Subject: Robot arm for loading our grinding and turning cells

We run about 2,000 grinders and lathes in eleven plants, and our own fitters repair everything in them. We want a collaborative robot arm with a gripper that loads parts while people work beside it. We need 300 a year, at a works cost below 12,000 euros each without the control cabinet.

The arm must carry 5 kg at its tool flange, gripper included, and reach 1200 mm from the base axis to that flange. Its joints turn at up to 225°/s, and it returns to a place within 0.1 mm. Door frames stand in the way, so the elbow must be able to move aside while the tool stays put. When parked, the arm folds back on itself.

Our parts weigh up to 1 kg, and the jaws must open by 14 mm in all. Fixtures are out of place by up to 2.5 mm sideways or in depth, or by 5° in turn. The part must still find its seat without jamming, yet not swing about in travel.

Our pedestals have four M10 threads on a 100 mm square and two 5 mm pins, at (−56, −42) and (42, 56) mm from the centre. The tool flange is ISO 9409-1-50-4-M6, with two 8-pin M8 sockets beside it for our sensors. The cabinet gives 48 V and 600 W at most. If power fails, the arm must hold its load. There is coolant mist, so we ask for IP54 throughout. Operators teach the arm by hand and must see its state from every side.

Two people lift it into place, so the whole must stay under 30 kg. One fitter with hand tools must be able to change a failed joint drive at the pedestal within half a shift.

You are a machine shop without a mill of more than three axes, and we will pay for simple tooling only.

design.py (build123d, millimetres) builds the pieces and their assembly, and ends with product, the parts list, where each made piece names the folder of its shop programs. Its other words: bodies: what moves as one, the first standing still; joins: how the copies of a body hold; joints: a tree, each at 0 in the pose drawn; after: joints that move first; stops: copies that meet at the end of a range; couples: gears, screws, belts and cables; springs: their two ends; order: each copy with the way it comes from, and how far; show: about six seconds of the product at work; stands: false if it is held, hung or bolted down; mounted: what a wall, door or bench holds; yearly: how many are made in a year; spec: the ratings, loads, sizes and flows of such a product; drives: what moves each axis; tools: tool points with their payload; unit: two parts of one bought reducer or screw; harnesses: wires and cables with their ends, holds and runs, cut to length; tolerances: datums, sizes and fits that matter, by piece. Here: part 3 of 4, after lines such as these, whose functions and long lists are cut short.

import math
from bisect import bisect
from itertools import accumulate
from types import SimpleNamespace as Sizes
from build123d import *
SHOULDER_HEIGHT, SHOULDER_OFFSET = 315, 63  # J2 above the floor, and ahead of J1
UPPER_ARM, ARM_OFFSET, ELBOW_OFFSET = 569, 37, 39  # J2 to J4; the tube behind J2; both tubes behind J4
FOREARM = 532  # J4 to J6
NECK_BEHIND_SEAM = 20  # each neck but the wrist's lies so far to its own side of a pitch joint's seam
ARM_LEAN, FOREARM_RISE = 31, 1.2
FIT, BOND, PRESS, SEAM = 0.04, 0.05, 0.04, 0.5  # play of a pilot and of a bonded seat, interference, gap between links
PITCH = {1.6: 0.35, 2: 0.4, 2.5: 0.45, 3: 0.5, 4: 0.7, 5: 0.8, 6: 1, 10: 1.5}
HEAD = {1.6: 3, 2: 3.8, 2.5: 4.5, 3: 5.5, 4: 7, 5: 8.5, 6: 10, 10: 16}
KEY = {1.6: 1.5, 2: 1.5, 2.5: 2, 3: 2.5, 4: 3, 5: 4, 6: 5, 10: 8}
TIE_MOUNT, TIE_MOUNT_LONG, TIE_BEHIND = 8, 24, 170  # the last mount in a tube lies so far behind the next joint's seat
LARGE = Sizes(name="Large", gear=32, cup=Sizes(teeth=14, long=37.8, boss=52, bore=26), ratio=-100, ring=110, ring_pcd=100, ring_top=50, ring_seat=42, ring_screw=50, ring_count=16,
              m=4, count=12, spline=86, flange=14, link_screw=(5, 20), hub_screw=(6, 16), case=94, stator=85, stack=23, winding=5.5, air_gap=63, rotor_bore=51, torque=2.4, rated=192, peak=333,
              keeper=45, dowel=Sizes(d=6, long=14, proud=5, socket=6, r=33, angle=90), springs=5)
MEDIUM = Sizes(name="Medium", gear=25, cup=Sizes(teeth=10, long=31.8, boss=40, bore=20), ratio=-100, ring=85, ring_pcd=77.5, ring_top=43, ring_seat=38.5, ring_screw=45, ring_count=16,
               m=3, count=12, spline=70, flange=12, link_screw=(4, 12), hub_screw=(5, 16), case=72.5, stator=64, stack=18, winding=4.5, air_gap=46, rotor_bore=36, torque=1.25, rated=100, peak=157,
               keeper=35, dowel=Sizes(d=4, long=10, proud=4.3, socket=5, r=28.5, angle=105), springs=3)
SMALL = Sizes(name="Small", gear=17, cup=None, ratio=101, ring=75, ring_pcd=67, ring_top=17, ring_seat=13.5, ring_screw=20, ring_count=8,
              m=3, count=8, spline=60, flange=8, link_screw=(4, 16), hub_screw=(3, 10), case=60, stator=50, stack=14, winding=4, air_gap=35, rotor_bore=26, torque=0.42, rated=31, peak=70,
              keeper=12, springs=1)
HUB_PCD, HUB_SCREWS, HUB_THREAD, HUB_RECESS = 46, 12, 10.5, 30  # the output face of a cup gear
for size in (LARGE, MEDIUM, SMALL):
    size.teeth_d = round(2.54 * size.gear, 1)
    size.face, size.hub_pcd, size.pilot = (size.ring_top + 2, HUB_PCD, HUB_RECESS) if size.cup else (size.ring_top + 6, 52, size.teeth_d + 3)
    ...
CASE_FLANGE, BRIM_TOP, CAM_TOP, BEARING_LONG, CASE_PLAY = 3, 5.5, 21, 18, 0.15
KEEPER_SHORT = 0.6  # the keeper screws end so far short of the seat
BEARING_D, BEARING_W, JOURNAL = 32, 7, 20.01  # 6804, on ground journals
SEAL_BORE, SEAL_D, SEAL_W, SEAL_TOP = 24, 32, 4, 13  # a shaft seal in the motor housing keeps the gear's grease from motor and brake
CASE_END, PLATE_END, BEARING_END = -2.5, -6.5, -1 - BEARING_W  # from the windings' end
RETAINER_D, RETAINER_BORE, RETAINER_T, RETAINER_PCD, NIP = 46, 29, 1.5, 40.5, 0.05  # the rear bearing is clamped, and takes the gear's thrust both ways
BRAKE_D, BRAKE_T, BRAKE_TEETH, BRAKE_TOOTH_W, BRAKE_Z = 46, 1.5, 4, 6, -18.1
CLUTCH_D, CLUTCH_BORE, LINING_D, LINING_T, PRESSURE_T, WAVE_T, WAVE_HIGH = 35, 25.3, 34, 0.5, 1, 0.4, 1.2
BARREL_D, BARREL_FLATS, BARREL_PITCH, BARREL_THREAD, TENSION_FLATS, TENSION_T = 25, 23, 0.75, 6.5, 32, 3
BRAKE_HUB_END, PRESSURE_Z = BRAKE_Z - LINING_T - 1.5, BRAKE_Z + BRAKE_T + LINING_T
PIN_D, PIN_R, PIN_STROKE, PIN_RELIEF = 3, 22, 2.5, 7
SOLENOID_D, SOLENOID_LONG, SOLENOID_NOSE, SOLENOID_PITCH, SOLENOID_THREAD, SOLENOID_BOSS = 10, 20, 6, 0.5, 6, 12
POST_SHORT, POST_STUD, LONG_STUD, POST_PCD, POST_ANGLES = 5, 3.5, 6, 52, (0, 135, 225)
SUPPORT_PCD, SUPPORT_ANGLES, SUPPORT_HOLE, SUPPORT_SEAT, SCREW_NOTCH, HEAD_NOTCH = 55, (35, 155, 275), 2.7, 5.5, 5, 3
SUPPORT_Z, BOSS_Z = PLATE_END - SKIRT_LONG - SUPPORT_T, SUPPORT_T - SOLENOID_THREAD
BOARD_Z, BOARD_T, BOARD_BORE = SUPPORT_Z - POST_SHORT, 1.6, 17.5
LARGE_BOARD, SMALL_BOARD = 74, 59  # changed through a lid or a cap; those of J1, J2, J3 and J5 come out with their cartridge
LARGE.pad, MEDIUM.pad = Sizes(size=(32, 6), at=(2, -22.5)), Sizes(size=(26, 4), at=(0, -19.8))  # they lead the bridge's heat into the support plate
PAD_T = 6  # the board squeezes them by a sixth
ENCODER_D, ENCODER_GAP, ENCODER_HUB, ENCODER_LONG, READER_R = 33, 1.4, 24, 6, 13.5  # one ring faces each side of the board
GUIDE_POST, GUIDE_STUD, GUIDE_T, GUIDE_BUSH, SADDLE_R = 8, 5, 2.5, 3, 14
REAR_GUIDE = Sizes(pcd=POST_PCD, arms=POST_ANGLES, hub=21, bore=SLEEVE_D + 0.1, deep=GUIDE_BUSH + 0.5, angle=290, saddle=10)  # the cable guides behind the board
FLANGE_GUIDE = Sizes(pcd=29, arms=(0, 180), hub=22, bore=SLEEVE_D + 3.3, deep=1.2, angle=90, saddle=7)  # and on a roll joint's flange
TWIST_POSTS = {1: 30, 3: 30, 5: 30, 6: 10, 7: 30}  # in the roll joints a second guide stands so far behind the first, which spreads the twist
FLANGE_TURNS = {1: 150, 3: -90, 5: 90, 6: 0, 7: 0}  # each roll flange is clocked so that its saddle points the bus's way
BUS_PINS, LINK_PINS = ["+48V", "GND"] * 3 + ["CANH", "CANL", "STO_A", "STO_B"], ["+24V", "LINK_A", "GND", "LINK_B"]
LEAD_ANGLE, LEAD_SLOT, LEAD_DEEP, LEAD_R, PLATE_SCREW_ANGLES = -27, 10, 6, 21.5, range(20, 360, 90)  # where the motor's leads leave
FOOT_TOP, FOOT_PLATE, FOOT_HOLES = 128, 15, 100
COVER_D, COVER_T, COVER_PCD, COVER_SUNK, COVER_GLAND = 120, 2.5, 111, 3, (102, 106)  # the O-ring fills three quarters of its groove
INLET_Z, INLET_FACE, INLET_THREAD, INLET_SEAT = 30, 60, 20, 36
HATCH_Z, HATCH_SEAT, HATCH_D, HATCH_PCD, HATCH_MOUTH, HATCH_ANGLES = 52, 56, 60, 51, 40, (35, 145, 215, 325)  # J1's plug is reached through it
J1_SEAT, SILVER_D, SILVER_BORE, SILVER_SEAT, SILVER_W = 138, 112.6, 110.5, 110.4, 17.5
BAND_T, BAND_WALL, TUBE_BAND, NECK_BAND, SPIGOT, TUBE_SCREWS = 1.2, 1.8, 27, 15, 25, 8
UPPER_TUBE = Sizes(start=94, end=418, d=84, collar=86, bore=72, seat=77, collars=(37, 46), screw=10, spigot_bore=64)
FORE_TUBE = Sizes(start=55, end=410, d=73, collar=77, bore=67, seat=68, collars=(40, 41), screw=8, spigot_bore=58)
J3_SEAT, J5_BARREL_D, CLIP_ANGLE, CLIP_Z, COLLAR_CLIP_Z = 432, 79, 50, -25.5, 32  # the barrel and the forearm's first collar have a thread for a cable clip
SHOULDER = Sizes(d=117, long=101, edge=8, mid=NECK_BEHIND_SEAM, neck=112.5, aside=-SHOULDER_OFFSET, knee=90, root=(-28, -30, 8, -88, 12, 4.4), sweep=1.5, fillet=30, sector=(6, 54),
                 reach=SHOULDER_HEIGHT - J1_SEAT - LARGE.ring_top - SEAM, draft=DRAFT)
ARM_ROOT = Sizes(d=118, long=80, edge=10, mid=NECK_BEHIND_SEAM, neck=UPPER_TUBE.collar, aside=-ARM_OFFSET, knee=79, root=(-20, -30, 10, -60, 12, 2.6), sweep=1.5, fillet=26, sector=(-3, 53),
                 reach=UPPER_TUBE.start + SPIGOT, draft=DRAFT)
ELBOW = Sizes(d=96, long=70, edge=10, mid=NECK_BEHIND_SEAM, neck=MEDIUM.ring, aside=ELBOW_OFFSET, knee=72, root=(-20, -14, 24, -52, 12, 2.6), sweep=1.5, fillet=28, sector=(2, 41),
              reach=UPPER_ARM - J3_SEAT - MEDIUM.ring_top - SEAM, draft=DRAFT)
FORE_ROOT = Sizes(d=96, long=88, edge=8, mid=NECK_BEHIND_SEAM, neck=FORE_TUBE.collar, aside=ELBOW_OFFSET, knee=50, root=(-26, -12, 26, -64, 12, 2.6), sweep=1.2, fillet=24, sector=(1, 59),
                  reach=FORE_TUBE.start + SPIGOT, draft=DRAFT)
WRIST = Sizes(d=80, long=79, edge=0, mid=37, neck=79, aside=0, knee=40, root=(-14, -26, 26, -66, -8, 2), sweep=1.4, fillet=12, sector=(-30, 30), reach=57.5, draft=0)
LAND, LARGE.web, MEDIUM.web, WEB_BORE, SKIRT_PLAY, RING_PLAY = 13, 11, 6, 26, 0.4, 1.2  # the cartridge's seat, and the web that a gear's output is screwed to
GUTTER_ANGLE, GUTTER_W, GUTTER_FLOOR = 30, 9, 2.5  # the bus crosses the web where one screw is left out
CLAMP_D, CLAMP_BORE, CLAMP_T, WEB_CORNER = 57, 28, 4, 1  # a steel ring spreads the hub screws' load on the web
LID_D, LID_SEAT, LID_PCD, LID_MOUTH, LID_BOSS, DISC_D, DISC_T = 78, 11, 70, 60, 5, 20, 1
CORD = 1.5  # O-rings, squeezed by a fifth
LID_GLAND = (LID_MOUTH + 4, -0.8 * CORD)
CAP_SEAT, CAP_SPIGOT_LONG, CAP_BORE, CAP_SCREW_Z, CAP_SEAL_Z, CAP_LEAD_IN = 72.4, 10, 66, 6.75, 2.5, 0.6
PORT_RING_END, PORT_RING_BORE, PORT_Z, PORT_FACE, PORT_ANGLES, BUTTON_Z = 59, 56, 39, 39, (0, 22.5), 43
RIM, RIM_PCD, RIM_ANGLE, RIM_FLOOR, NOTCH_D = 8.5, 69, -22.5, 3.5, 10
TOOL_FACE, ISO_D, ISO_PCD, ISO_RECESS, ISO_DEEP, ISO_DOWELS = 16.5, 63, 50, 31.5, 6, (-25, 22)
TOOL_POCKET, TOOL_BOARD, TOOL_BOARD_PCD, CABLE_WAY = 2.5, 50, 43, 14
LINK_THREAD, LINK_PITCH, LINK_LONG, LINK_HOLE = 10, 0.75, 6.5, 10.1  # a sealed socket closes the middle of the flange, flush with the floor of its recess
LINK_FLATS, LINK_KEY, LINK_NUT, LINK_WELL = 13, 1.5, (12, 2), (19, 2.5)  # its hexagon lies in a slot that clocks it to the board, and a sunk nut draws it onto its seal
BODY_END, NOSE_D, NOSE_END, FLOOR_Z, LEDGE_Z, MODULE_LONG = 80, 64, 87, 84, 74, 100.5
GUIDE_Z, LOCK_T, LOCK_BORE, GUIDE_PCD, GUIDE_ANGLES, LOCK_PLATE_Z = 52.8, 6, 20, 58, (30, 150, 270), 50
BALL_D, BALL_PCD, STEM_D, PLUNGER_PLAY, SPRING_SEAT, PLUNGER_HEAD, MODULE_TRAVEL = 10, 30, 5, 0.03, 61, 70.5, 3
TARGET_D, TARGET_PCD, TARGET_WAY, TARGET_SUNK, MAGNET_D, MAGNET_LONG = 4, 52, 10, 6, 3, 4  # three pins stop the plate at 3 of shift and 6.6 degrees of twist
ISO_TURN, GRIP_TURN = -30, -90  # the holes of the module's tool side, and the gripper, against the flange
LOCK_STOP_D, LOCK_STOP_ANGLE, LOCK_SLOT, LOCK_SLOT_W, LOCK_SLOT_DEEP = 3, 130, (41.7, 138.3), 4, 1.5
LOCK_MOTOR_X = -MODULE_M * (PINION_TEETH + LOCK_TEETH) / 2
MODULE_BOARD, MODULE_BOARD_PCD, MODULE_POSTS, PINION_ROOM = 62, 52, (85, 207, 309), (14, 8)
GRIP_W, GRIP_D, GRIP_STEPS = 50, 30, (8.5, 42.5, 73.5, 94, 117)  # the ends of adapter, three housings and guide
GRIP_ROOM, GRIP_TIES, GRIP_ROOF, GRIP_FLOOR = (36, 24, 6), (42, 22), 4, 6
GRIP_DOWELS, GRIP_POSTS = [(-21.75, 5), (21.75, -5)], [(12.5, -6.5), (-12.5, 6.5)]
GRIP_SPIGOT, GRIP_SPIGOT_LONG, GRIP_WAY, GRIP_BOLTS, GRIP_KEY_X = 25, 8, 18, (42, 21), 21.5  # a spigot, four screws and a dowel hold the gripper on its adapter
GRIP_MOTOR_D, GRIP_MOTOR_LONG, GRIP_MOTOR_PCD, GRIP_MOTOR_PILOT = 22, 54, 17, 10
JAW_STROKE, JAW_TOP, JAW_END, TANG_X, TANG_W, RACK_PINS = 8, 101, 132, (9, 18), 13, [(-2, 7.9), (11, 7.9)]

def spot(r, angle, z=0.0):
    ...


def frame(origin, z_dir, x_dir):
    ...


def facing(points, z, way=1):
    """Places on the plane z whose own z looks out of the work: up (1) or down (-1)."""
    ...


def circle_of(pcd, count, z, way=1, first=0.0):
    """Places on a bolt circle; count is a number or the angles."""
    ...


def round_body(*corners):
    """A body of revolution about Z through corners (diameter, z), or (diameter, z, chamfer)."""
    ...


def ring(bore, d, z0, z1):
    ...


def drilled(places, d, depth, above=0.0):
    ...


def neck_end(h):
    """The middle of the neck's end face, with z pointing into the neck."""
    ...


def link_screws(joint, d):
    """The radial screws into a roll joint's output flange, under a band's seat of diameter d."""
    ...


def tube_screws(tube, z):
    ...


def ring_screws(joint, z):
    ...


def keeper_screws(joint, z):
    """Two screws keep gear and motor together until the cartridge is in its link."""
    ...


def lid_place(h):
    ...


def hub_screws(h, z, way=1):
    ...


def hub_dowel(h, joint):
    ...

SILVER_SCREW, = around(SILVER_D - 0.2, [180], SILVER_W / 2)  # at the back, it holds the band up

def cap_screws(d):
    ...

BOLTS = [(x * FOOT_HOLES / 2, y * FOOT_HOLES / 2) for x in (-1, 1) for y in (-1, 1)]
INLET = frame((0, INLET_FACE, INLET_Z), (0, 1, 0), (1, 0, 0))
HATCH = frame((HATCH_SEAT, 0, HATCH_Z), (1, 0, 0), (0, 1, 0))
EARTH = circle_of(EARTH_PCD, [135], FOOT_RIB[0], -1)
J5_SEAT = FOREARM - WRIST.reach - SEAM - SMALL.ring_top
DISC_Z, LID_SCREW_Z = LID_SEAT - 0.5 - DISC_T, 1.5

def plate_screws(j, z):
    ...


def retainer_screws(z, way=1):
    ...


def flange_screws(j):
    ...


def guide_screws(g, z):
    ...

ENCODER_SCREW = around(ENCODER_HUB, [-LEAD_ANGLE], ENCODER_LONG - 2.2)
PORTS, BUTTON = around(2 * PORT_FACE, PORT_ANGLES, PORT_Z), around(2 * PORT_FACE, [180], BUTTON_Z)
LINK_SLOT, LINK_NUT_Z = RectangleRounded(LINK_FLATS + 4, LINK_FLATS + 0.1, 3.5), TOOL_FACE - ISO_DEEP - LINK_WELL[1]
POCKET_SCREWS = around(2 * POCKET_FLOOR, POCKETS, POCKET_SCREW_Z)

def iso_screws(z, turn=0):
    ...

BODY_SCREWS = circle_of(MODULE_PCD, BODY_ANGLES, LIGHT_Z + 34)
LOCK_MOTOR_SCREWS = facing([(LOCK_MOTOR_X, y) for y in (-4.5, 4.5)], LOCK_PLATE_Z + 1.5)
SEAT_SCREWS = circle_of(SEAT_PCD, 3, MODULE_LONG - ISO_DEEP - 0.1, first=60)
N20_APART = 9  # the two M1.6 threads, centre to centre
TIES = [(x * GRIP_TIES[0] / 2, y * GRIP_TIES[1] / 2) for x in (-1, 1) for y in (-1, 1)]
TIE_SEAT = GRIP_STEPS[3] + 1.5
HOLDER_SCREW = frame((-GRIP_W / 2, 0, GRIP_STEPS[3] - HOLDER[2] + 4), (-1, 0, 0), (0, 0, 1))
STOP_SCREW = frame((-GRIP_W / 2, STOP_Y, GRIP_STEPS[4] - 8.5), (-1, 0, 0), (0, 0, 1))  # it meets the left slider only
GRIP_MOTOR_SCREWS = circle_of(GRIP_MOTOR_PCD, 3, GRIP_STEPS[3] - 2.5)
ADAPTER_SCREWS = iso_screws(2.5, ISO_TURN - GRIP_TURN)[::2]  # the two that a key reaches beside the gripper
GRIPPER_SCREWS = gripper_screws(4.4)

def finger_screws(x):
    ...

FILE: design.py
def make_screw(standard, m, long):
    top, head = {"ISO4762": (m, [(m, 0), (HEAD[m], 0), (HEAD[m], m, m / 10)]), "ISO10642": (0, [(m, -0.62 * m), (2.24 * m, 0)]), "ISO4026": (0, [(m, 0)])}[standard]
    with BuildPart() as screw:
        add(round_body((0, -long), (m, -long, 0.12 * m), *head, (0, top)))
        with BuildSketch(Plane.XY.offset(top)):
            RegularPolygon(KEY[m] / 2 if top else m / 4 + 0.1, 6, major_radius=False)
        extrude(amount=-0.5 * m, mode=Mode.SUBTRACT)
    return screw.part


def make_standoff(long, stud):
    with BuildPart() as standoff:
        with BuildSketch():
            RegularPolygon(2.25, 6, major_radius=False, rotation=30)
        extrude(amount=long)
        add(ring(0, 2.5, -stud, 0))
        drilled(facing([(0, 0)], long), 2.5, 4.2)
    return standoff.part


def make_dowel(d, long):
    with BuildPart() as dowel:
        add(round_body((0, 0), (d, 0, d / 10), (d, long, d / 10), (0, long)))
    return dowel.part


def make_o_ring(bore):  # drawn unsqueezed
    with BuildPart() as o_ring:
        Torus((bore + CORD) / 2, CORD / 2)
    return o_ring.part


# ---------------------------------------------------------------- the links' places

X, Y, Z = Vector(1, 0, 0), Vector(0, 1, 0), Vector(0, 0, 1)
FLIP = Rot(180, 0, 0)
ALONG_ARM, BEHIND_ARM = Z.rotate(Axis.Y, ARM_LEAN), X.rotate(Axis.Y, ARM_LEAN)
ALONG_FOREARM, BEHIND_FOREARM = -X.rotate(Axis.Y, FOREARM_RISE), Z.rotate(Axis.Y, FOREARM_RISE)
J2_AT = Vector(-SHOULDER_OFFSET, NECK_BEHIND_SEAM, SHOULDER_HEIGHT)
J4_AT = J2_AT + ALONG_ARM * UPPER_ARM + BEHIND_ARM * (ARM_OFFSET - ELBOW_OFFSET)
ARM_LINE = frame(J2_AT + BEHIND_ARM * ARM_OFFSET + Y * NECK_BEHIND_SEAM, ALONG_ARM, Y)
FOREARM_LINE = frame(J4_AT + BEHIND_FOREARM * ELBOW_OFFSET - Y * NECK_BEHIND_SEAM, ALONG_FOREARM, -Y)
J6_AT = FOREARM_LINE.position + ALONG_FOREARM * FOREARM
AT_ARM_ROOT, AT_ELBOW = frame(J2_AT, -Y, ALONG_ARM), frame(J4_AT, -Y, -ALONG_ARM)
AT_WRIST = frame(J6_AT - Y * WRIST.mid, -Y, -ALONG_FOREARM)
AT_HEAD = frame(J6_AT - Y * (WRIST.mid + SEAM + WRIST.reach) - Z * WRIST.mid, -Z, Y)
SEATS = {1: Pos(0, 0, J1_SEAT), 2: frame(J2_AT, Y, -Z), 3: ARM_LINE * Pos(0, 0, J3_SEAT), 4: frame(J4_AT, Y, ALONG_FOREARM), 5: FOREARM_LINE * Pos(0, 0, J5_SEAT),
         6: AT_WRIST * Pos(0, 0, -SMALL.ring_top), 7: AT_HEAD * Pos(0, 0, -SMALL.ring_top)}
OUTPUTS = {**SEATS, 2: frame(J2_AT, Y, ALONG_ARM), 4: frame(J4_AT, Y, ALONG_ARM), 6: frame(SEATS[6].position, -Y, X)}  # the seats, turned as the outputs stand
AT_PORTS = SEATS[7] * Rot(0, 0, 180)
AT_FLANGE = AT_PORTS * Pos(0, 0, PORT_RING_END)
AT_MODULE = AT_FLANGE * Pos(0, 0, TOOL_FACE)
AT_GRIPPER = AT_MODULE * Pos(0, 0, MODULE_LONG) * Rot(0, 0, GRIP_TURN)
AXES = {1: (LARGE, "base", "shoulder"), 2: (LARGE, "shoulder", "upper arm"), 3: (MEDIUM, "upper arm", "elbow"), 4: (MEDIUM, "forearm", "elbow"),
        5: (SMALL, "forearm", "wrist"), 6: (SMALL, "wrist", "head"), 7: (SMALL, "head", "tool")}  # size, the link that houses the motor, the link on the output

PIECES, PLACES, BODIES, JOINS, ORDER, PARTS = {}, {}, {"base": []}, [], [], {}


def where(at, *p):
    return [round(c, 3) for c in (at * Pos(*p)).position]


def way_of(at, *d):
    return [round(c, 6) for c in (at * Pos(*(d or (0, 0, 1)))).position - at.position]


def copy(name, at, body):
    PLACES.setdefault(name, []).append(at)
    BODIES.setdefault(body, []).append(f"{name}-{len(PLACES[name])}")
    return BODIES[body][-1]


def put(steps, name, at, body, way=None, travel=60, join=None, **words):
    """Places a copy and gives it its step in the order of assembly."""
    one = copy(name, at, body)
    steps.append({"put": [one], **({"from": way, "travel": travel} if way else {}), **words})
    if join:
        JOINS.append([one, *join])
    return one


def put_group(steps, name, own, way, travel):
    steps += [{"group": name, "steps": own}, {"put": ["@" + name], "from": way, "travel": travel}]


def screw_in(steps, standard, m, long, at, places, body, **words):
    name = f"{SCREWS[standard]} M{m}x{long}, thread lock"
    PIECES[name] = {"bought": f"{standard} M{m}x{long}" + " 12.9" * (standard == "ISO4762" and (m, long) in STRONG_SCREWS), "finish": "zinc steel" if (m, long) in BRIGHT_SCREWS else "blackened steel"}
    ways = {}
    for place in places:
        ways.setdefault(tuple(way_of(at * place)), []).append(copy(name, at * place, body))
    steps += [{"put": some, "from": list(way), "travel": long + 12, **words} for way, some in ways.items()]
    return [one for some in ways.values() for one in some]


def fit_board(steps, name, at, posts, body):
    """A board on short standoffs; at is the middle of the face that they stand on."""
    out = way_of(at)
    steps.append({"put": [copy("Board standoff", at * p, body) for p in posts], "from": out, "travel": 40})
    board = put(steps, name, at * Pos(0, 0, POST_SHORT), body, out)
    return board, screw_in(steps, "ISO4762", 2.5, 5, at * Pos(0, 0, POST_SHORT + BOARD_T), posts, body)[-1]


def made(material, finish, *names, **words):
    PIECES.update({name: {"folder": name.lower().replace(" ", "_"), "material": material, "finish": finish, **words} for name in names})


def bought(name, sold_as, material, finish, grams, **words):
    PIECES[name] = {"bought": sold_as, "material": material, "finish": finish, "grams": grams, **words}


def threads(places, m, depth, male=False, pitch=None):
    return [{"male": male, "d": m, "pitch": pitch or PITCH[m], "from": where(at, 0, 0, 0), "to": where(at, 0, 0, -depth)} for at in places]


# ---------------------------------------------------------------- pieces

ALUMINIUM, BLACK, SILVER = "aluminium 6061-T6", "#161616 anodised", "anodised aluminium"
SCREWS = {"ISO4762": "Cap screw", "ISO10642": "Countersunk screw", "ISO4026": "Set screw"}
BRIGHT_SCREWS, STRONG_SCREWS = [(4, 12), (4, 8), (3, 6), (2.5, 16)], [(6, 25), (6, 16), (5, 20), (5, 16), (3, 10)]  # the strong ones are those of the gears' outputs
# The housings are cast and painted, not cut on five axes
# The foundry heat treats them to T6 before machining, so that they yield at 165 MPa or more; the grade stands here without its temper
made("aluminium A356", "#161616 paint", "Foot", "Shoulder housing", "Arm root", "Elbow housing", "Forearm root", "Wrist housing")
made(ALUMINIUM, BLACK, "Foot cover", "Foot hatch", "Base ring", "Upper arm tube", "Forearm tube", "Forearm barrel", "Lid", "Wrist cap", "Head cap", "Port ring", "Tool flange",
     "Module adapter", "Module cover", "Module body")
made(ALUMINIUM, SILVER, "Silver band", "Module flange", "Ball guide", "Lock plate", "Gripper adapter", "Gripper cap", "Gripper barrel", "Gripper gear case")
made(ALUMINIUM, "#6a6e76 anodised", "Finger", "Sensor holder")
made(ALUMINIUM, "aluminium", "Support plate")
made("rubber EPDM", "#2a2a2a rubber", "Upper arm band", "Elbow band", "Forearm band")
made("rubber EPDM", "#161616 rubber", "Wrist band", "Head band")
made("acrylic", "#e3cd78 plastic", "Lid disc")
made("resin", "#2ff0e0 plastic", "Light ring")
made("rubber NBR", "black rubber", "Bellows")
made("alloy steel 42CrMo4", "steel", "Brake hub", "Tension ring", "Plunger", "Seat plate", "Lock ring", "Lock pinion")
made("alloy steel 42CrMo4", "blackened steel", "Gripper pinion", "Rack")
made("structural steel S355", "blackened steel", "Bearing retainer", "Large clamp ring", "Medium clamp ring")
made("stainless steel 316", "stainless steel", "Target pin")
made("acetal (POM)", "#d8d8d2 plastic", "Cable guide", "Flange guide")
made("stainless steel 420", "stainless steel", "Jaw")
made("aluminium 7075-T6", "#77736f anodised", "Jaw guide")
made("spring steel", "steel", "Plunger spring", "Brake ring", "Pressure washer")

PIECES["Brake hub"]["threads"] = threads([Pos(0, 0, BEARING_END)], BARREL_D, BARREL_THREAD, True, BARREL_PITCH)
PIECES["Tension ring"]["threads"] = threads([Pos(0, 0, TENSION_T)], BARREL_D, TENSION_T, False, BARREL_PITCH)
made("FR4", "green", "Large drive board", "Small drive board", "Tool board", "Module board", "Gripper board")
made("steel C45", "blackened steel", "Large roll flange", "Medium roll flange", "Small roll flange")
GEAR_GRAMS = {"Large": (95, 470, 55, 380, 2, 780, 370), "Medium": (55, 240, 33, 215, 1.5, 300, 150), "Small": (42, 160, 15, 36, 1.2, 65, 63)}
MOTOR_GRAMS = {"Large": (291, 170, 191), "Medium": (140, 80, 104), "Small": (69, 43, 49)}
for size in (LARGE, MEDIUM, SMALL):
    made(ALUMINIUM, BLACK, f"{size.name} motor housing")
    made(ALUMINIUM, "aluminium", f"{size.name} rear plate")
    made(*(("steel C45", "steel") if size.cup else (ALUMINIUM, "aluminium")), f"{size.name} cable sleeve")  # in a cup gear a lip seal runs on it
    made("steel C45", "steel", f"{size.name} rotor shaft")
    # Gear sets of catalogue size, which their maker builds to order into slim cases with the output bearing
    # Their teeth, and the oval of the wave generator, are left undrawn
    gear = f"strain wave reducer, {'cup' if size.cup else 'high-torque hat'} unit size {size.gear} with sealed crossed roller bearing, 100 to 1, peak {size.peak} N m"
    for (part, material, finish), grams in zip((("flexspline", "alloy steel", "blackened steel"), ("output bearing outer ring", "bearing steel", "#161616 paint"),
                                                ("crossed rollers", "bearing steel", "bright steel"), ("output bearing inner ring", "bearing steel", "bright steel"),
                                                ("lip seal", "rubber NBR", "black rubber"), ("circular spline", "ductile iron", "#161616 paint" if size.cup else "grey steel"),
                                                ("wave generator", "alloy steel", "bright steel")), GEAR_GRAMS[size.name]):
        bought(f"{size.name} {part}", gear, material, finish, grams)
    tapped_part, deep = ("output bearing inner ring", HUB_THREAD) if size.cup else ("circular spline", 7.5)
    PIECES[f"{size.name} {tapped_part}"]["threads"] = threads(circle_of(size.hub_pcd, size.count, size.face), size.hub_screw[0], deep)
    motor = f"frameless torque motor {size.stator} x {size.stack}, bore {size.rotor_bore}, {size.torque} N m, 0.13 N m/A, 4200 rpm at 48 V"
    for (part, material, finish), grams in zip((("stator", "laminated silicon steel", "steel"), ("windings", "copper, potted", "copper"),
                                                ("rotor", "steel ring with neodymium magnets", "nickel")), MOTOR_GRAMS[size.name]):
        bought(f"{size.name} motor {part}", motor, material, finish, grams)
SOLENOID = "tubular brake solenoid 10 x 20, coned pole, stroke 2.5, return spring 0.9 to 1.3 N, 72 ohms, pulls in with 2 N at 48 V for 50 ms, held at 1.3 W"
bought("Brake solenoid", SOLENOID, "steel, copper", "zinc steel", 10, threads=threads([FLIP], SOLENOID_NOSE, SOLENOID_THREAD, True, SOLENOID_PITCH))
bought("Brake pin", SOLENOID, "hardened steel", "bright steel", 1.7)
bought("Brake lining", "friction washer 34 x 25.3 x 0.5, resin-bonded, dry", "friction lining", "#6b5a45 plastic", 0.4)
bought("Brake spring", "wave spring washer 25 x 35 x 0.4, for 25 mm shaft, 60 N", "spring steel", "bright steel", 1.44, flexible=True)
bought("Motor encoder ring", "magnetic nonius encoder ring 33, bore 20, 32 and 31 pole pairs, absolute", "steel, bonded ferrite", "#5a4636 plastic", 14)
bought("Output encoder ring", "magnetic nonius encoder ring 33 on a hub, bore 16, 32 and 31 pole pairs, absolute", "steel, bonded ferrite", "#5a4636 plastic", 15, threads=threads(ENCODER_SCREW, 3, 4))
bought("Wave washer", "wave spring washer for bearing, 31.6 x 26.4 x 0.4, 50 N", "spring steel", "blackened steel", 0.8)  # drawn as the room that it fills
bought("Shaft seal", "shaft seal 24 x 32 x 4, NBR", "rubber NBR", "black rubber", 2)
bought("Sleeve seal", "shaft seal 16 x 24 x 4, NBR", "rubber NBR", "black rubber", 1.4)
bought("Lock motor", "micro metal gear motor N20 with 298:1 gearbox, 12 V, 60 rpm, 0.1 N m, 0.3 N m peak", "steel", "zinc steel", 8.5, threads=threads(circle_of(N20_APART, 2, 0), 1.6, 1.5))
bought("Lock motor shaft", PIECES["Lock motor"]["bought"], "steel", "bright steel", 1.5)
bought("Gripper motor", "planetary gear motor 22 mm, 24 V, 75 rpm, 1.6 N m, 2.2 N m peak, with encoder and holding brake", "steel", "zinc steel", 120, threads=threads(circle_of(GRIP_MOTOR_PCD, 3, 0), 2, 5.5))
bought("Gripper motor shaft", PIECES["Gripper motor"]["bought"], "steel", "bright steel", 1.9)
bought("Base socket", "circular connector M23, 12 pins, panel, M20 thread, solder cups, 160 V, 8 A a pin", "brass", "nickel", 70, threads=threads([Location()], INLET_THREAD, 11, True, 1.5))
bought("Tool port", "circular connector M8, 8 pins, panel, front mount, 30 V, 1.5 A", "brass", "nickel", 7, threads=threads([Location()], 8, 12, True, 1))
bought("Link socket", "circular connector M8, 4 pins, female, snap-in, rear mount with seal, solder pins, IP67, 30 V, 3 A", "brass", "nickel", 6,
       threads=threads([FLIP], LINK_THREAD, LINK_LONG, True, LINK_PITCH))
bought("Link socket nut", "panel nut M10 x 0.75, 12 across flats", "brass", "nickel", 0.8, threads=threads([FLIP], LINK_THREAD, LINK_NUT[1], False, LINK_PITCH))
bought("Free-drive button", "panel push button 12 mm, momentary, flush, short body, 2 A", "stainless steel", "stainless steel", 8, threads=threads([Location()], 12, 14, True, 1))
bought("Anchor screw", "low head cap screw M10 x 35, into the floor plate", "steel", "zinc steel", 19, threads=threads([Location()], 10, FOOT_PLATE + 2, True))
bought("Thermal pad", "soft thermal pad, 6 mm, 6 W/mK, adhesive", "filled silicone", "#8fa3b8 rubber", 1.8)
bought("Narrow thermal pad", "soft thermal pad strip, 6 mm, 6 W/mK, adhesive", "filled silicone", "#8fa3b8 rubber", 1)
bought("Tie mount", "cable tie mount 24 x 8, for bonding with epoxy, for 2.5 mm ties", "nylon", "white plastic", 0.3)
for name, long, stud in (("Board standoff", POST_SHORT, POST_STUD), ("Drive standoff", POST_SHORT, LONG_STUD), ("Guide standoff", GUIDE_POST, GUIDE_STUD),
                         ("Long twist standoff", TWIST_POSTS[5], LONG_STUD), ("Short twist standoff", TWIST_POSTS[6], LONG_STUD)):
    bought(name, f"male-female hexagon standoff M2.5 x {long} + {stud}, brass", "brass", "brass", round(0.13 * long, 1),
           threads=threads([Location()], 2.5, stud, True) + threads([Pos(0, 0, long)], 2.5, 4.2))
PIECES.update({"Rotor bearing inner ring": {"bought": "BEARING 6804"}, "Rotor bearing outer ring": {"bought": "BEARING 6804"}, "Foot washer": {"bought": "ISO7089 M10", "finish": "blackened steel"},
               "Lock nut": {"bought": "ISO4032 M2.5"}, "Lid O-ring": {"bought": "ORING 60x1.5"}, "Cap O-ring": {"bought": "ORING 69.5x1.5"}, "Lock stop pin": {"bought": "ISO2338 3x6"},
               "Flange dowel": {"bought": "ISO2338 6x10"}, "Rack pin": {"bought": "ISO2338 2x10"}, "Gripper dowel": {"bought": "ISO2338 2x8"}, "Foot O-ring": {"bought": "ORING 102x1.5"}, "Hatch O-ring": {"bought": "ORING 40x1.5"},
               "Large hub dowel": {"bought": "ISO2338 6x14"}, "Medium hub dowel": {"bought": "ISO2338 4x10"}, "Adapter dowel": {"bought": "ISO2338 4x8"},
               "Target magnet": {"bought": "MAGNET 3x4"}})


# ---------------------------------------------------------------- assembly, in its order

# Pressed dowels and shaft seals are drawn at their nominal size, without the oversize that they are sold with
MOUNTS = {2: [], 4: []}


def bond_mount(n, at, on, body):
    """Bedded in epoxy, which fills the hollow under it."""
    MOUNTS[n].append(put(ORDER, "Tie mount", at, body, join=(on, "glue"), path=[way_of(at, 0, 0, 15), way_of(at, TIE_BEHIND + 20, 0, 0)]))


def build_clutch(j, back, rotor):
    """Set to its slip torque on the bench; thread lock keeps the tension ring there."""
    steps, front = [], way_of(back)
    hub = put(steps, "Brake hub", back, rotor)
    springs = [("Brake spring", PRESSURE_Z + PRESSURE_T + k * WAVE_T) for k in range(j.springs)]
    for name, z in (("Brake lining", BRAKE_Z - LINING_T), ("Brake ring", BRAKE_Z), ("Brake lining", BRAKE_Z + BRAKE_T), ("Pressure washer", PRESSURE_Z), *springs):
        put(steps, name, back * Pos(0, 0, z), rotor, front, 20)
    put(steps, "Tension ring", back * Pos(0, 0, z + WAVE_HIGH) * Rot(0, 0, 90), rotor, front, 20)
    return hub, steps


def fit_drive(steps, n):
    """The board between the two encoder rings, and the cable guide, which is screwed down where the sleeve centres it."""
    j, link, output = AXES[n]
    plate, posts = SEATS[n] * Pos(0, 0, j.back + SUPPORT_Z) * FLIP, circle_of(POST_PCD, POST_ANGLES, 0)
    top, rear = plate * Pos(0, 0, POST_SHORT + BOARD_T), way_of(plate)
    if j.cup:
        put(steps, "Thermal pad" if j is LARGE else "Narrow thermal pad", SEATS[n] * Pos(*j.pad.at, j.back + SUPPORT_Z - PAD_T), link, rear, 20, (f"Support plate-{n}", "glue"))
    steps.append({"put": [copy("Drive standoff", plate * p, link) for p in posts], "from": rear, "travel": 40})
    board = put(steps, "Large drive board" if j is LARGE else "Small drive board", plate * Pos(0, 0, POST_SHORT), link, rear)
    steps.append({"put": [copy("Guide standoff", top * p, link) for p in posts], "from": rear, "travel": 40})
    put(steps, "Output encoder ring", top * Pos(0, 0, ENCODER_GAP), output, rear, 30)
    screw_in(steps, "ISO4026", 3, 4, top * Pos(0, 0, ENCODER_GAP), [ENCODER_SCREW[0] * Pos(0, 0, -BOND / 2)], output)
    top *= Pos(0, 0, GUIDE_POST)
    if n in TWIST_POSTS:
        put(steps, "Cable guide", top, link, rear, 30)
        steps.append({"put": [copy(f"{'Short' if n == 6 else 'Long'} twist standoff", top * p, link) for p in guide_screws(REAR_GUIDE, GUIDE_T)], "from": rear, "travel": 40})
        top *= Pos(0, 0, GUIDE_T + TWIST_POSTS[n])
    guide = put(steps, "Cable guide", top, link, rear, 30)
    return board, guide, screw_in(steps, "ISO4762", 2.5, 6, top, guide_screws(REAR_GUIDE, GUIDE_T), link)[-1]


def build_joint(n):
    """One cartridge, built on the bench and screwed into its link through the output bearing's outer ring."""
    (j, link, output), at, rotor, steps = AXES[n], SEATS[n], f"J{n} rotor", []
    front, rear, back, size = way_of(at), way_of(at, 0, 0, -1), at * Pos(0, 0, j.back), j.name
    housing = put(steps, f"{size} motor housing", at, link)
    stator, windings = copy(f"{size} motor stator", at, link), copy(f"{size} motor windings", at, link)
    steps.append({"put": [stator, windings], "from": rear, "travel": 60})
    put(steps, "Shaft seal", at * Pos(0, 0, SEAL_TOP) * FLIP, link, front, 20, (housing, "press"))
    put(steps, "Wave washer", at * Pos(0, 0, BEARING_W), link, rear)

    on_shaft = []
    shaft = put(on_shaft, f"{size} rotor shaft", at, rotor)
    magnets = put(on_shaft, f"{size} motor rotor", at, rotor, rear, 70, (shaft, "glue"))

    def press_bearing(among, seat, way):
        among.append({"put": [inner := copy("Rotor bearing inner ring", seat, rotor), copy("Rotor bearing outer ring", seat, link)], "from": way, "travel": 40})
        JOINS.append([inner, shaft, "press"])

    press_bearing(on_shaft, at, front)
    put_group(steps, f"J{n} rotor", on_shaft, rear, 80)
    put(steps, f"{size} rear plate", back, link, rear)
    screw_in(steps, "ISO4762", 2.5, 10, at, plate_screws(j, PLATE_END), link)
    press_bearing(steps, back * Pos(0, 0, BEARING_END), rear)
    put(steps, "Bearing retainer", back * Pos(0, 0, BEARING_END - RETAINER_T), link, rear, 30)
    screw_in(steps, "ISO4762", 2, 6, back, retainer_screws(BEARING_END - RETAINER_T, -1), link)

    hub, clutch = build_clutch(j, back, rotor)
    put_group(steps, f"J{n} brake", clutch, rear, 30)
    put(steps, "Motor encoder ring", back * Pos(0, 0, BOARD_Z + ENCODER_GAP), rotor, rear, 20, (hub, "glue"))
    put(steps, "Support plate", back * Pos(0, 0, SUPPORT_Z), link, rear)
    screw_in(steps, "ISO4762", 2.5, 12, back, circle_of(SUPPORT_PCD, SUPPORT_ANGLES, SUPPORT_Z + SUPPORT_SEAT, -1), link)
    nose = back * Pos(-PIN_R, 0, SUPPORT_Z + BOSS_Z)  # screwed in with thread lock
    steps.append({"put": [solenoid := copy("Brake solenoid", nose, link), copy("Brake pin", nose, link)], "from": rear, "travel": 20})

    cam = put(steps, f"{size} wave generator", at, rotor, front, 40, (shaft, "glue"))  # on the flat; its retaining compound sets while the gear holds it centred
    if j.cup:
        put(steps, "Sleeve seal", at * Pos(0, 0, CAM_TOP + SEAL_W) * FLIP, rotor, front, 20, (cam, "press"))
    turned, held = ("flexspline", "circular spline") if j.cup else ("circular spline", "flexspline")
    unit = {part: copy(f"{size} {part}", at, link) for part in (held, "output bearing outer ring", "crossed rollers", "lip seal")}
    unit |= {part: copy(f"{size} {part}", OUTPUTS[n], output) for part in ("output bearing inner ring", turned)}
    steps.append({"put": list(unit.values()), "from": front, "travel": 40})  # on a film of flange sealant
    screw_in(steps, "ISO4762", 3, j.keeper, at, keeper_screws(j, j.keeper + KEEPER_SHORT), link)
    clocked = OUTPUTS[n] * Rot(0, 0, FLANGE_TURNS.get(n, 0))
    if j.cup:
        sleeve = put(steps, f"{size} cable sleeve", at, output, front, 130, (unit["output bearing inner ring"], "glue"))
        flange = put(steps, f"{size} roll flange", clocked, output, front) if n in FLANGE_TURNS else None
    else:
        on_flange = []
        flange = put(on_flange, f"{size} roll flange", clocked, output)
        put(on_flange, "Shaft seal", at * Pos(0, 0, j.face - 1.5), output, rear, 20, (flange, "press"))
        sleeve = put(on_flange, f"{size} cable sleeve", at, output, front, 110, (flange, "glue"))
        put_group(steps, f"J{n} output", on_flange, front, 110)
    outlet = None
    if flange:
        screw_in(steps, "ISO4762", *j.hub_screw, OUTPUTS[n], flange_screws(j), output)
        outlet = put(steps, "Flange guide", clocked * Pos(0, 0, j.top), output, front, 20)
        screw_in(steps, "ISO4762", 2.5, 5, clocked, guide_screws(FLANGE_GUIDE, j.top + GUIDE_T), output)
    board, guide, last = fit_drive(steps, n)
    JOINS.extend([[stator, housing, "glue"], [hub, shaft, "press"]])
    PARTS[n] = Sizes(stator=stator, windings=windings, rotor=magnets, cam=cam, turned=unit[turned], held=unit[held], solenoid=solenoid, board=board, guide=guide, outlet=outlet, last=last)
    put_group(ORDER, f"J{n} cartridge", steps, front, 120)
    screw_in(ORDER, "ISO4762", j.m, j.ring_screw + (J1_SEAT - FOOT_TOP if n == 1 else 0), at, ring_screws(j, j.ring_seat), link)


def put_dowelled(name, at, h, j, body, way):
    """The hub's dowel is pressed into the bare housing, whose lid seat lies on the anvil: no force goes through the gear."""
    steps = []
    link = put(steps, name, at, body)
    put(steps, f"{j.name} hub dowel", at * hub_dowel(h, j)[0] * Pos(0, 0, j.dowel.proud - j.dowel.long), body, way_of(at), 60, (link, "press"))
    put_group(ORDER, f"dowelled {name.lower()}", steps, way, 80)
    return link


def fasten_on_roll(n, link, d, band):
    """The next link is screwed to a roll joint's flange, and a band goes over its screws."""
    j, _, output = AXES[n]
    screw_in(ORDER, "ISO10642", *j.link_screw, OUTPUTS[n], link_screws(j, d - 2 * BAND_T), output)
    put(ORDER, band, SEATS[n] * Pos(0, 0, j.ring_top + SEAM), output, join=(link, "press"), in_place="opened")


def clamp_hub(at, h, j, body):
    """Screws of class 12.9 carry 1.4 times the gear's peak torque by friction: at J2 with 12.5 kN each, which puts 97 MPa on the web. The dowel clocks the link."""
    under = -j.face - j.web - CLAMP_T
    put(ORDER, f"{j.name} clamp ring", at * Pos(0, 0, under) * Rot(0, 0, math.copysign(GUTTER_ANGLE, h.aside)), body, way_of(at, 0, 0, -1), 40)
    screw_in(ORDER, "ISO4762", j.hub_screw[0], j.web + CLAMP_T + int(HUB_THREAD), at, hub_screws(h, under, -1), body)


def fit_tube(line, t, name, root, n):
    """The spigots are bonded with retaining compound, and screwed."""
    out, body, barrel_at = way_of(line), AXES[n + 1][1], SEATS[n + 1]
    on_wall = lambda bore, z: line * frame((math.sqrt(bore ** 2 - TIE_MOUNT ** 2) / 2, 0, z), -X, Z)
    bond_mount(n, on_wall(t.spigot_bore, t.start + SPIGOT / 2), root, body)
    tube = put(ORDER, f"{name} tube", line * Pos(0, 0, t.start), body, out, join=(root, "glue"))
    screw_in(ORDER, "ISO10642", 4, t.screw, line, tube_screws(t, t.start + SPIGOT / 2), body)
    bond_mount(n, on_wall(t.bore, (J3_SEAT if t is UPPER_TUBE else J5_SEAT) - TIE_BEHIND), tube, body)
    if t is FORE_TUBE:
        put(ORDER, "Forearm barrel", barrel_at, body, out, join=(tube, "glue"))
        screw_in(ORDER, "ISO10642", 4, t.screw, line, tube_screws(t, t.end - SPIGOT / 2), body)
    for z in (t.start, t.end - TUBE_BAND):
        put(ORDER, f"{name} band", line * Pos(0, 0, z), body, join=(tube, "press"), in_place="opened")


def build_arm():
    up, down, origin = [0, 0, 1], [0, 0, -1], Location()
    put(ORDER, "Foot", origin, "base")
    put(ORDER, "Base ring", SEATS[1], "base", up)
    build_joint(1)
    neck = SEATS[2] * neck_end(SHOULDER)
    band = put(ORDER, "Silver band", neck, "shoulder", up, 40)  # it hangs round the gear while the shoulder's screws go in
    put(ORDER, "Shoulder housing", SEATS[2], "shoulder", up)
    screw_in(ORDER, "ISO10642", *LARGE.link_screw, SEATS[1], link_screws(LARGE, SILVER_SEAT), "shoulder", aside={band: [0, 0, -SILVER_W - 1]})
    screw_in(ORDER, "ISO10642", 3, 8, neck, [SILVER_SCREW], "shoulder")
    put(ORDER, "Base socket", INLET, "base", way_of(INLET))
    PARTS["earth"], = screw_in(ORDER, "ISO4762", 4, 8, origin, EARTH, "base")
    put(ORDER, "Foot O-ring", Pos(0, 0, COVER_SUNK - LID_GLAND[1] / 2), "base", down, 20)
    put(ORDER, "Foot cover", Pos(0, 0, COVER_SUNK - COVER_T), "base", down)
    screw_in(ORDER, "ISO10642", 3, 8, origin, circle_of(COVER_PCD, 4, COVER_SUNK - COVER_T, -1, 22.5), "base")
    put(ORDER, "Hatch O-ring", HATCH * Pos(0, 0, LID_GLAND[1] / 2), "base", way_of(HATCH), 20)
    put(ORDER, "Foot hatch", HATCH, "base", way_of(HATCH))
    screw_in(ORDER, "ISO10642", 3, 8, HATCH, circle_of(HATCH_PCD, HATCH_ANGLES, COVER_T), "base")
    for x, y in BOLTS:
        put(ORDER, "Foot washer", Pos(x, y, FOOT_PLATE), "base", path=[[0, 0, 5], [x, y, 0]])
    PARTS["bolts"] = [put(ORDER, "Anchor screw", Pos(x, y, FOOT_PLATE + 2), "base", path=[[0, 0, 40], [x, y, 0]]) for x, y in BOLTS]

    build_joint(2)
    put_dowelled("Arm root", AT_ARM_ROOT, ARM_ROOT, LARGE, "upper arm", way_of(SEATS[2]))
    clamp_hub(AT_ARM_ROOT, ARM_ROOT, LARGE, "upper arm")
    fit_tube(ARM_LINE, UPPER_TUBE, "Upper arm", "Arm root-1", 2)
    build_joint(3)
    elbow = put_dowelled("Elbow housing", AT_ELBOW, ELBOW, MEDIUM, "elbow", way_of(SEATS[3]))
    fasten_on_roll(3, elbow, ELBOW.neck, "Elbow band")

    start = len(ORDER)  # J4 is screwed into the forearm root first, and both then to the elbow
    put(ORDER, "Forearm root", SEATS[4], "forearm")
    build_joint(4)
    aside, ORDER[start:] = ORDER[start:], []
    put_group(ORDER, "elbow drive", aside, way_of(AT_ELBOW), 80)
    clamp_hub(AT_ELBOW, ELBOW, MEDIUM, "elbow")
    fit_tube(FOREARM_LINE, FORE_TUBE, "Forearm", "Forearm root-1", 4)
    for n, name, at, d, band in ((5, "Wrist housing", AT_WRIST, WRIST.neck, "Wrist band"), (6, "Wrist housing", AT_HEAD, WRIST.neck, "Wrist band"), (7, "Port ring", AT_PORTS, WRIST.d, "Head band")):
        build_joint(n)
        fasten_on_roll(n, put(ORDER, name, at, AXES[n][2], way_of(SEATS[n])), d, band)

    for name, place in (("Tool port", PORTS[0]), ("Tool port", PORTS[1]), ("Free-drive button", BUTTON[0])):
        put(ORDER, name, AT_PORTS * place, "tool", way_of(AT_PORTS * place))
    steps = []
    put(steps, "Tool flange", AT_FLANGE, "tool")
    socket = put(steps, "Link socket", AT_FLANGE * Pos(0, 0, TOOL_POCKET + LINK_KEY), "tool", up, 30)
    put(steps, "Link socket nut", AT_FLANGE * Pos(0, 0, LINK_NUT_Z), "tool", down, 20)
    board, _ = fit_board(steps, "Tool board", AT_FLANGE * Pos(0, 0, TOOL_POCKET) * FLIP, circle_of(TOOL_BOARD_PCD, (-67.5, -157.5, -292.5), 0), "tool")
    JOINS.append([socket, board, "solder"])
    put_group(ORDER, "tool flange", steps, down, 40)
    screw_in(ORDER, "ISO4762", 4, 12, AT_FLANGE, circle_of(RIM_PCD, 4, RIM_FLOOR, first=RIM_ANGLE), "tool")

    for at, h, body in ((SEATS[2], SHOULDER, "shoulder"), (AT_ARM_ROOT, ARM_ROOT, "upper arm"), (AT_ELBOW, ELBOW, "elbow"), (SEATS[4], FORE_ROOT, "forearm")):
        seat, steps = at * lid_place(h), []
        lid = put(steps, "Lid", seat, body)
        put(steps, "Lid disc", seat * Pos(0, 0, DISC_Z), body, way_of(seat), 20, (lid, "glue"))
        put(steps, "Lid O-ring", seat * Pos(0, 0, LID_GLAND[1] / 2), body, way_of(seat, 0, 0, -1), 20)
        put_group(ORDER, f"{body} lid", steps, way_of(seat), 30)
        screw_in(ORDER, "ISO4762", 3, 6, seat, circle_of(LID_PCD, 3, LID_SCREW_Z), body)
    for at, name, body in ((AT_WRIST, "Wrist cap", "wrist"), (AT_HEAD, "Head cap", "head")):
        seat, steps = at * Pos(0, 0, -WRIST.long) * FLIP, []
        put(steps, name, seat, body)
        put(steps, "Cap O-ring", seat * Pos(0, 0, -CAP_SEAL_Z), body, in_place="opened")
        put_group(ORDER, f"{body} cap", steps, way_of(seat), 40)
        screw_in(ORDER, "ISO4026", 3, 5, at, cap_screws(WRIST.d), body)


def build_module():
    at, up, down, steps = AT_MODULE, [0, 0, 1], [0, 0, -1], []
    put(ORDER, "Flange dowel", at * Pos(ISO_DOWELS[0], 0, -5), "tool", down, 20, ("Tool flange-1", "press"))
    put(ORDER, "Module adapter", at, "tool", down)
    screw_in(ORDER, "ISO4762", 6, 12, at, iso_screws(6), "tool")

    body = put(steps, "Module body", at, "tool")
    put(steps, "Seat plate", at, "module plate", up)
    plate = []
    flange = put(plate, "Module flange", at, "module plate")
    for place in circle_of(TARGET_PCD, 3, LOCK_PLATE_Z):
        pin = put(plate, "Target pin", at * place, "module plate", up, 20, (flange, "glue"))
        put(plate, "Target magnet", at * place, "module plate", up, 20, (pin, "glue"))
    put_group(steps, "tool plate", plate, down, 60)
    screw_in(steps, "ISO10642", 4, 10, at, SEAT_SCREWS, "module plate")
    guide = []
    put(guide, "Ball guide", at, "tool")
    for name, z, link in (("Plunger spring", SPRING_SEAT, "tool"), ("Plunger", 0, "module plate")):  # the plungers rise with the plate
        guide.append({"put": [copy(name, at * p, link) for p in circle_of(BALL_PCD, 3, z)], "from": down, "travel": 30})
    put_group(steps, "ball guide", guide, up, 60)
    put(steps, "Lock ring", at * Pos(0, 0, GUIDE_Z), "lock ring", up)  # greased
    drive, motor_at = [], at * Pos(LOCK_MOTOR_X, 0, LOCK_PLATE_Z) * Rot(0, 0, 90)
    plate = put(drive, "Lock plate", at, "tool")
    put(drive, "Lock stop pin", at * Pos(spot(BALL_PCD / 2, LOCK_STOP_ANGLE, LOCK_PLATE_Z - 2)), "tool", down, 20, (plate, "press"))
    drive.append({"put": [copy("Lock motor", motor_at, "tool"), shaft := copy("Lock motor shaft", motor_at, "lock pinion")], "from": up, "travel": 30})
    screw_in(drive, "ISO4762", 1.6, 3, at, LOCK_MOTOR_SCREWS, "tool")
    put(drive, "Lock pinion", motor_at * Pos(0, 0, GUIDE_Z - LOCK_PLATE_Z + 0.5) * Rot(0, 0, 90), "lock pinion", down, 20, (shaft, "glue"))  # on the flat, with retaining compound
    put_group(steps, "lock drive", drive, up, 40)
    screw_in(steps, "ISO4762", 3, 35, at, circle_of(GUIDE_PCD, GUIDE_ANGLES, LOCK_PLATE_Z, -1), "tool")
    PARTS["module"] = fit_board(steps, "Module board", at * Pos(0, 0, LOCK_PLATE_Z) * FLIP, circle_of(MODULE_BOARD_PCD, [-a for a in MODULE_POSTS], 0), "tool")
    light = put(steps, "Light ring", at, "tool", up, join=(body, "glue"))  # bedded all round in clear silicone, which seals it to body and cover
    put(steps, "Module cover", at, "tool", up, join=(light, "glue"))
    screw_in(steps, "ISO4762", 3, 40, at, BODY_SCREWS, "tool")
    put(steps, "Bellows", at * Pos(0, 0, BODY_END), "tool", down, 40, (body, "glue"))
    put_group(ORDER, "module", steps, down, 40)
    screw_in(ORDER, "ISO4762", 4, 8, at, POCKET_SCREWS, "tool")

def build_gripper():
    """Built, screwed to its adapter and tried on the bench, then plugged in and screwed to the module."""
    at, up, down, link, unit, steps = AT_GRIPPER, [0, 0, 1], [0, 0, -1], "module plate", [], []
    face = AT_MODULE * Pos(0, 0, MODULE_LONG)
    put(ORDER, "Flange dowel", face * Rot(0, 0, ISO_TURN) * Pos(ISO_DOWELS[0], 0, -6), link, down, 20, ("Module flange-1", "press"))

    def press_dowels(among, block, z):
        for x, y in GRIP_DOWELS:
            put(among, "Gripper dowel", at * Pos(x, y, z - 4), link, down, 20, (block, "press"))

    press_dowels(unit, cap := put(unit, "Gripper cap", at, link), GRIP_STEPS[1])
    put(unit, "Adapter dowel", at * Pos(GRIP_KEY_X, 0, GRIP_STEPS[0] - 4), link, up, 20, (cap, "press"))
    PARTS["gripper"] = fit_board(unit, "Gripper board", at * Pos(0, 0, GRIP_STEPS[0] + GRIP_ROOF), facing(GRIP_POSTS, 0), link)
    press_dowels(unit, put(unit, "Gripper barrel", at, link, down), GRIP_STEPS[2])

    motor_at = at * Pos(0, 0, GRIP_STEPS[3] - GRIP_FLOOR)
    press_dowels(steps, put(steps, "Gripper gear case", at, link), GRIP_STEPS[3])
    steps.append({"put": [copy("Gripper motor", motor_at, link), shaft := copy("Gripper motor shaft", motor_at, "gripper pinion")], "from": up, "travel": 40})
    screw_in(steps, "ISO4762", 2, 8, at, GRIP_MOTOR_SCREWS, link)
    put(steps, "Gripper pinion", at * Pos(0, 0, GRIP_STEPS[3] + 0.3), "gripper pinion", down, 20, (shaft, "glue"))  # on the flat, with retaining compound
    put(steps, "Sensor holder", at * HOLDER_SCREW, link, way_of(at * HOLDER_SCREW))
    screw_in(steps, "ISO4762", 3, 10, at * HOLDER_SCREW, facing([(0, 0)], 4.5), link)
    put_group(unit, "gripper drive", steps, down, 60)

    guide, jaws = [], []
    put(guide, "Jaw guide", at, link)
    for body, side in (("right jaw", at), ("left jaw", at * Rot(0, 0, 180))):
        slider = []
        jaw = put(slider, "Jaw", side, body)
        pins = [put(slider, "Rack pin", side * Pos(x, y, JAW_TOP - 5.5), body, up, 20, (jaw, "press")) for x, y in RACK_PINS]
        put(slider, "Rack", side, body, up, 20, (pins[0], "press"))
        put_group(jaws, body, slider, way_of(side, 0, 1, 0), 30)
    put_group(guide, "jaws", jaws, up, 50)
    put_group(unit, "jaw guide", guide, down, 30)
    screw_in(unit, "ISO4762", 3, 60, at, facing(TIES, TIE_SEAT), link)
    stop = []
    put(stop, "Lock nut", at * STOP_SCREW, link)
    screw_in(stop, "ISO4762", 2.5, 16, at * STOP_SCREW, [Pos(0, 0, 10)], link)
    put_group(unit, "stop screw", stop, way_of(at * STOP_SCREW), 20)
    for body, side in (("right jaw", at), ("left jaw", at * Rot(0, 0, 180))):
        put(unit, "Finger", side, body, way_of(side, 1, 0, 0), 30)
        screw_in(unit, "ISO4762", 3, 16, side, finger_screws(TANG_X[1] + 9), body)
    put(unit, "Gripper adapter", at, link, up, 20)
    screw_in(unit, "ISO4762", 4, 12, at, GRIPPER_SCREWS, link)
    put_group(ORDER, "gripper", unit, down, 30)
    screw_in(ORDER, "ISO4762", 6, 12, at, ADAPTER_SCREWS, link)


build_arm()
build_module()
build_gripper()


# ---------------------------------------------------------------- wiring
# One bus of 48 V, CAN and two stop channels runs from board to board through the hollow joints, in fine-stranded wires without a jacket, which take the joints' turn.
# They are twisted in pairs on a lay of 20 from plug to plug, also under braid: CANH with CANL, LINK_A with LINK_B, each supply wire with its return.
# In each roll joint the bus runs over the round mouths of two screwed guides and is tied to their saddles. CAN ends in 120 ohms on the tool board; module and gripper have an RS-485 pair of their own
# Rails:  48 V, 12.5 A peak: from the cabinet's 10 A slow breaker and brake chopper through the base socket, on three wire pairs (AWG20 to J2, AWG22 to J5, then AWG24); earth to the foot
#         each drive board hands it on through a slow fuse: 8 A on the large boards, 5 A on the small ones
#         12 V, 1 A: LM5164 on each drive board, for its gate drivers;  from that 5 V, 2 A (AP63205) for the encoders, and 3.3 V, 0.6 A (AP2112K)
#         24 V, 3.5 A: TPS54360 on the tool board, for the two ports (fused at 0.5 A) and the link socket (fused at 2 A; module and gripper take 1.6)
#         3.3 V, 2 A: AP63203 on the tool, module and gripper boards
# Joint motors: three-phase bridge of the joint's board, J3 (MR30; soldered on the large board); 18 A lasting and 32 at peak (large), 9.5 and 15 (medium), 3.2 and 7 (small)
# Brakes: 48 V for 50 ms to lift, then a fifth of it by PWM to hold; two low-side switches in series, plug J4, brake leads; they close without power
# Motor and output encoders: an iC-MU150 on each side of each drive board, facing its ring
# Stop: the cabinet's relays open STO_A and STO_B of all seven drives; each opens one of two switches in series that feed the gate drivers and the brake's upper switch.
#       The processor only reads them back, and at each start the cabinet tries the channels one by one
# Free-drive button: tool board J4.  Ports: tool board J2 and J3.  The module's deflection: three TMAG5170 under the module board, over the target magnets
# Lock motor: DRV8871 on the module board, J3.  Gripper motor with encoder and brake: DRV8871 and low-side switch on the gripper board, J2

BUS_COLOURS = ["red", "black"] * 3 + ["yellow", "green", "orange", "violet"]
BUS_AMPS = [3, 2.4, 1.8, 1.4, 1, 0.8, 0.7, 0.5]  # in each supply wire, from the base outward
PORT_COLOURS = ["white", "brown", "green", "yellow", "grey", "pink", "blue", "red"]
BUS_LENGTHS = {1: (48, 224, 150), 2: (24, 272, 160, 280), 3: (55, 205, 240, 23), 4: (100, 224, 285), 5: (55, 172, 80), 6: (35, 152, 80), 7: (55, 172, 70)}  # from tie to tie
BRAIDED = {2: ("tie 1", "tie 2", "tie 3"), 3: ("tie 2",), 4: ("tie 1", "tie 2")}  # from these ties on, the bus lies on cast metal or in a tube
LEADS = {"Large": Sizes(wire="AWG14", amps=18, r=35, motor=88, brake=27, loop=[(23, 12, 17), (10, 13, 17), (4, 20, 16)]),
         "Medium": Sizes(wire="AWG18", amps=9.5, r=31.5, motor=80, brake=24, loop=[(11.5, 20, 25)]),
         "Small": Sizes(wire="AWG22", amps=3.2, r=26, motor=80, brake=24, loop=[(11.5, 20, 25)])}
HARNESSES = []


def place_of(one):
    name, number = one.rsplit("-", 1)
    return PLACES[name][int(number) - 1]


def led(at, *points):
    return [where(at, *p) for p in points]


def wire_end(one, by, at, out, row=(0, 1, 0), **words):
    return {"on": one, "by": by, "at": where(place_of(one), *at), "out": way_of(place_of(one), *out), "row": way_of(place_of(one), *row), **words}


def solder_cups(one, pcd, count, z):
    return wire_end(one, "solder", (0, 0, z), (0, 0, -1), pins={str(k): where(place_of(one) * p, 0, 0, 0) for k, p in enumerate(circle_of(pcd, count, z), 1)})


def plug(board, ref, **words):
    return {"board": board, "ref": ref, **words}


def harness(name, after, a, b, way, wires, **words):
    """One run between two ends, wired pin for pin; wires: net, size and colour, amps."""
    HARNESSES.append({"name": name, "after": after, "ends": {"a": a, "b": b}, "runs": [{"via": ["a", *way, "b"], **words}],
                      "wires": [[net, f"a.{k}", f"b.{k}", kind, amps] for k, (net, kind, amps) in enumerate(wires, 1)]})
    return HARNESSES[-1]


def bus_wires(n):
    power = ("AWG20" if n < 2 else "AWG22" if n < 5 else "AWG24", BUS_AMPS[n])
    nets = ["+48V_OUT>+48V" if n and net == "+48V" else net for net in BUS_PINS]
    return [(net, f"{gauge} PTFE flex {colour}", amps) for net, colour, (gauge, amps) in zip(nets, BUS_COLOURS, [power] * 6 + [("AWG26", 0.05)] * 4)]


def fine_wires(nets, colours, amps):
    return [(net, f"AWG28 PTFE flex {colour}", amps) for net, colour in zip(nets, colours)]


def through(n):
    """From behind a joint's board, through its sleeve and out of its flange."""
    j = AXES[n][0]
    behind, ahead = (GUIDE_T + TWIST_POSTS[n], j.top) if n in TWIST_POSTS else (0, j.face)
    return led(SEATS[n], (0, 0, j.back + BOARD_Z - behind - 14), (0, 0, 0), (0, 0, ahead + 4))


def wire_joint(n):
    j, p = AXES[n][0], PARTS[n]
    lead, board = LEADS[j.name], place_of(p.board)
    notch = (LARGE_BOARD if j is LARGE else SMALL_BOARD) / 2 - 3
    start = (spot(lead.r, LEAD_ANGLE, j.back), -Z) if j is LARGE else (spot(j.stator / 2 - 2.5, LEAD_ANGLE, j.back + 0.5), spot(1, LEAD_ANGLE, -1).normalized())
    harness(f"J{n} motor leads", p.last, wire_end(p.windings, "lead", *start, spot(1, LEAD_ANGLE + 90), pitch=2.2), plug(p.board, "J3", fitted_in_place=j is not LARGE),
            [lead.motor, *led(board, spot(lead.r, -LEAD_ANGLE, -19), spot(notch, -LEAD_ANGLE, -6), spot(notch, -LEAD_ANGLE, 8), *lead.loop)],
            [(f"PH{phase}", f"{lead.wire} PTFE {colour}", lead.amps) for phase, colour in zip("UVW", ("brown", "black", "grey"))])
    harness(f"J{n} brake leads", p.last, wire_end(p.solenoid, "lead", (0, 0, -SOLENOID_LONG), -Z, X, pitch=2), plug(p.board, "J4"), [lead.brake, *led(board, (-23, 5, 25))],
            [("+48V", "AWG26 PTFE red", 0.17), ("COIL", "AWG26 PTFE blue", 0.17)])


def tie(one, seat, along):
    return {"tie": one, "at": where(place_of(one), *(Vector(seat) + Z * 2.6)), "along": way_of(place_of(one), *along)}


def saddle(one, g):
    return tie(one, spot(SADDLE_R, g.angle, g.saddle), spot(1, g.angle))


def wire_bus():
    board = {n: place_of(PARTS[n].board) for n in AXES}
    inlet = harness("Base harness", PARTS["earth"], solder_cups("Base socket-1", 13, 12, -11), plug(PARTS[1].board, "J1"), [80, [8, 34, 24], [24, 24, 28]], bus_wires(0), cover="twisted")
    # The earth screw is drawn down on the foot's bare boss, without the ring terminal's thickness under its head
    inlet["ends"]["pe"] = {"on": "Foot-1", "by": "ring M4", "at": where(EARTH[0], 0, 0, 0), "out": way_of(EARTH[0], -1, 0, 0), "row": [0, 0, -1]}
    inlet["runs"].append(["a", 65, [-10, 22, 22], "pe"])
    inlet["wires"].append(["PE", "a.11", "pe.1", "AWG18 PTFE green-yellow"])
    round_wrist = [(32.5, 4, -7), (28, 12, 2), (22, 9, 15), (19, -3, 21)]
    before = {n: through(n) for n in AXES}
    before[2] += led(AT_ARM_ROOT, *[spot(r, -GUTTER_ANGLE, z) for r, z in ((9, -62), (33, -62), (56, -58), (76, -52))])
    before[4] = [*led(board[4], (4, -28, 17), (16, -33, 4)), *led(SEATS[4], (36, 35, -43))]
    stowed = lambda line, r, z, rise: led(line, *[spot(r, 50 * k, z + rise * k) for k in range(1, 9)])  # the slack that lets a cartridge be plugged in outside its tube
    after = {1: [[*led(SEATS[2], (80, -40, -46)), *led(board[2], (44, 6, 4), (30, 0, 18), (20, -6, 27))]],
             2: [[], stowed(ARM_LINE, 28, J3_SEAT - TIE_BEHIND + 12, 3)],
             3: [[*led(AT_ELBOW, (55, 30, -44), (40, 23, -51), (28, 16, -51), (10, 6, -56)), *through(4)[::-1]], []],
             4: [[], stowed(FOREARM_LINE, 27, J5_SEAT - TIE_BEHIND + 12, 5)],
             5: [led(board[6], *round_wrist)], 6: [led(board[7], *round_wrist)], 7: [[]]}
    for n, lengths in BUS_LENGTHS.items():
        late = {"after": "@elbow drive"} if n == 3 else {}  # tied and plugged through the lid's mouth
        far = plug(PARTS[n + 1].board if n < 7 else "Tool board-1", "J1", fitted_in_place=n < 3, keyed="label IN", **late)
        bus = harness(f"J{n} bus", PARTS[n].last, plug(PARTS[n].board, "J2", keyed="label OUT"), far, [], bus_wires(n)[:10 if n < 7 else 8])
        holds = [tie(one, (0, 0, TIE_MOUNT / 2), X) for one in MOUNTS[n]] if n in MOUNTS else [saddle(PARTS[n].outlet, FLANGE_GUIDE)]
        ways = [before[n], *after[n]]
        if n != 4:  # J4 faces the other way: the bus of J3 passes its sleeve
            holds, ways = [saddle(PARTS[n].guide, REAR_GUIDE), *holds, *[saddle(PARTS[4].guide, REAR_GUIDE) | late] * (n == 3)], [[], *ways]
        bus["holds"] = {f"tie {k}": hold for k, hold in enumerate(holds, 1)}
        stops = ["a", *bus["holds"], "b"]
        bus["runs"] = [{"via": [a, long, *points, b], "cover": "braid over twisted pairs" if a in BRAIDED.get(n, ()) else "twisted"} for a, b, long, points in zip(stops, stops[1:], lengths, ways)]
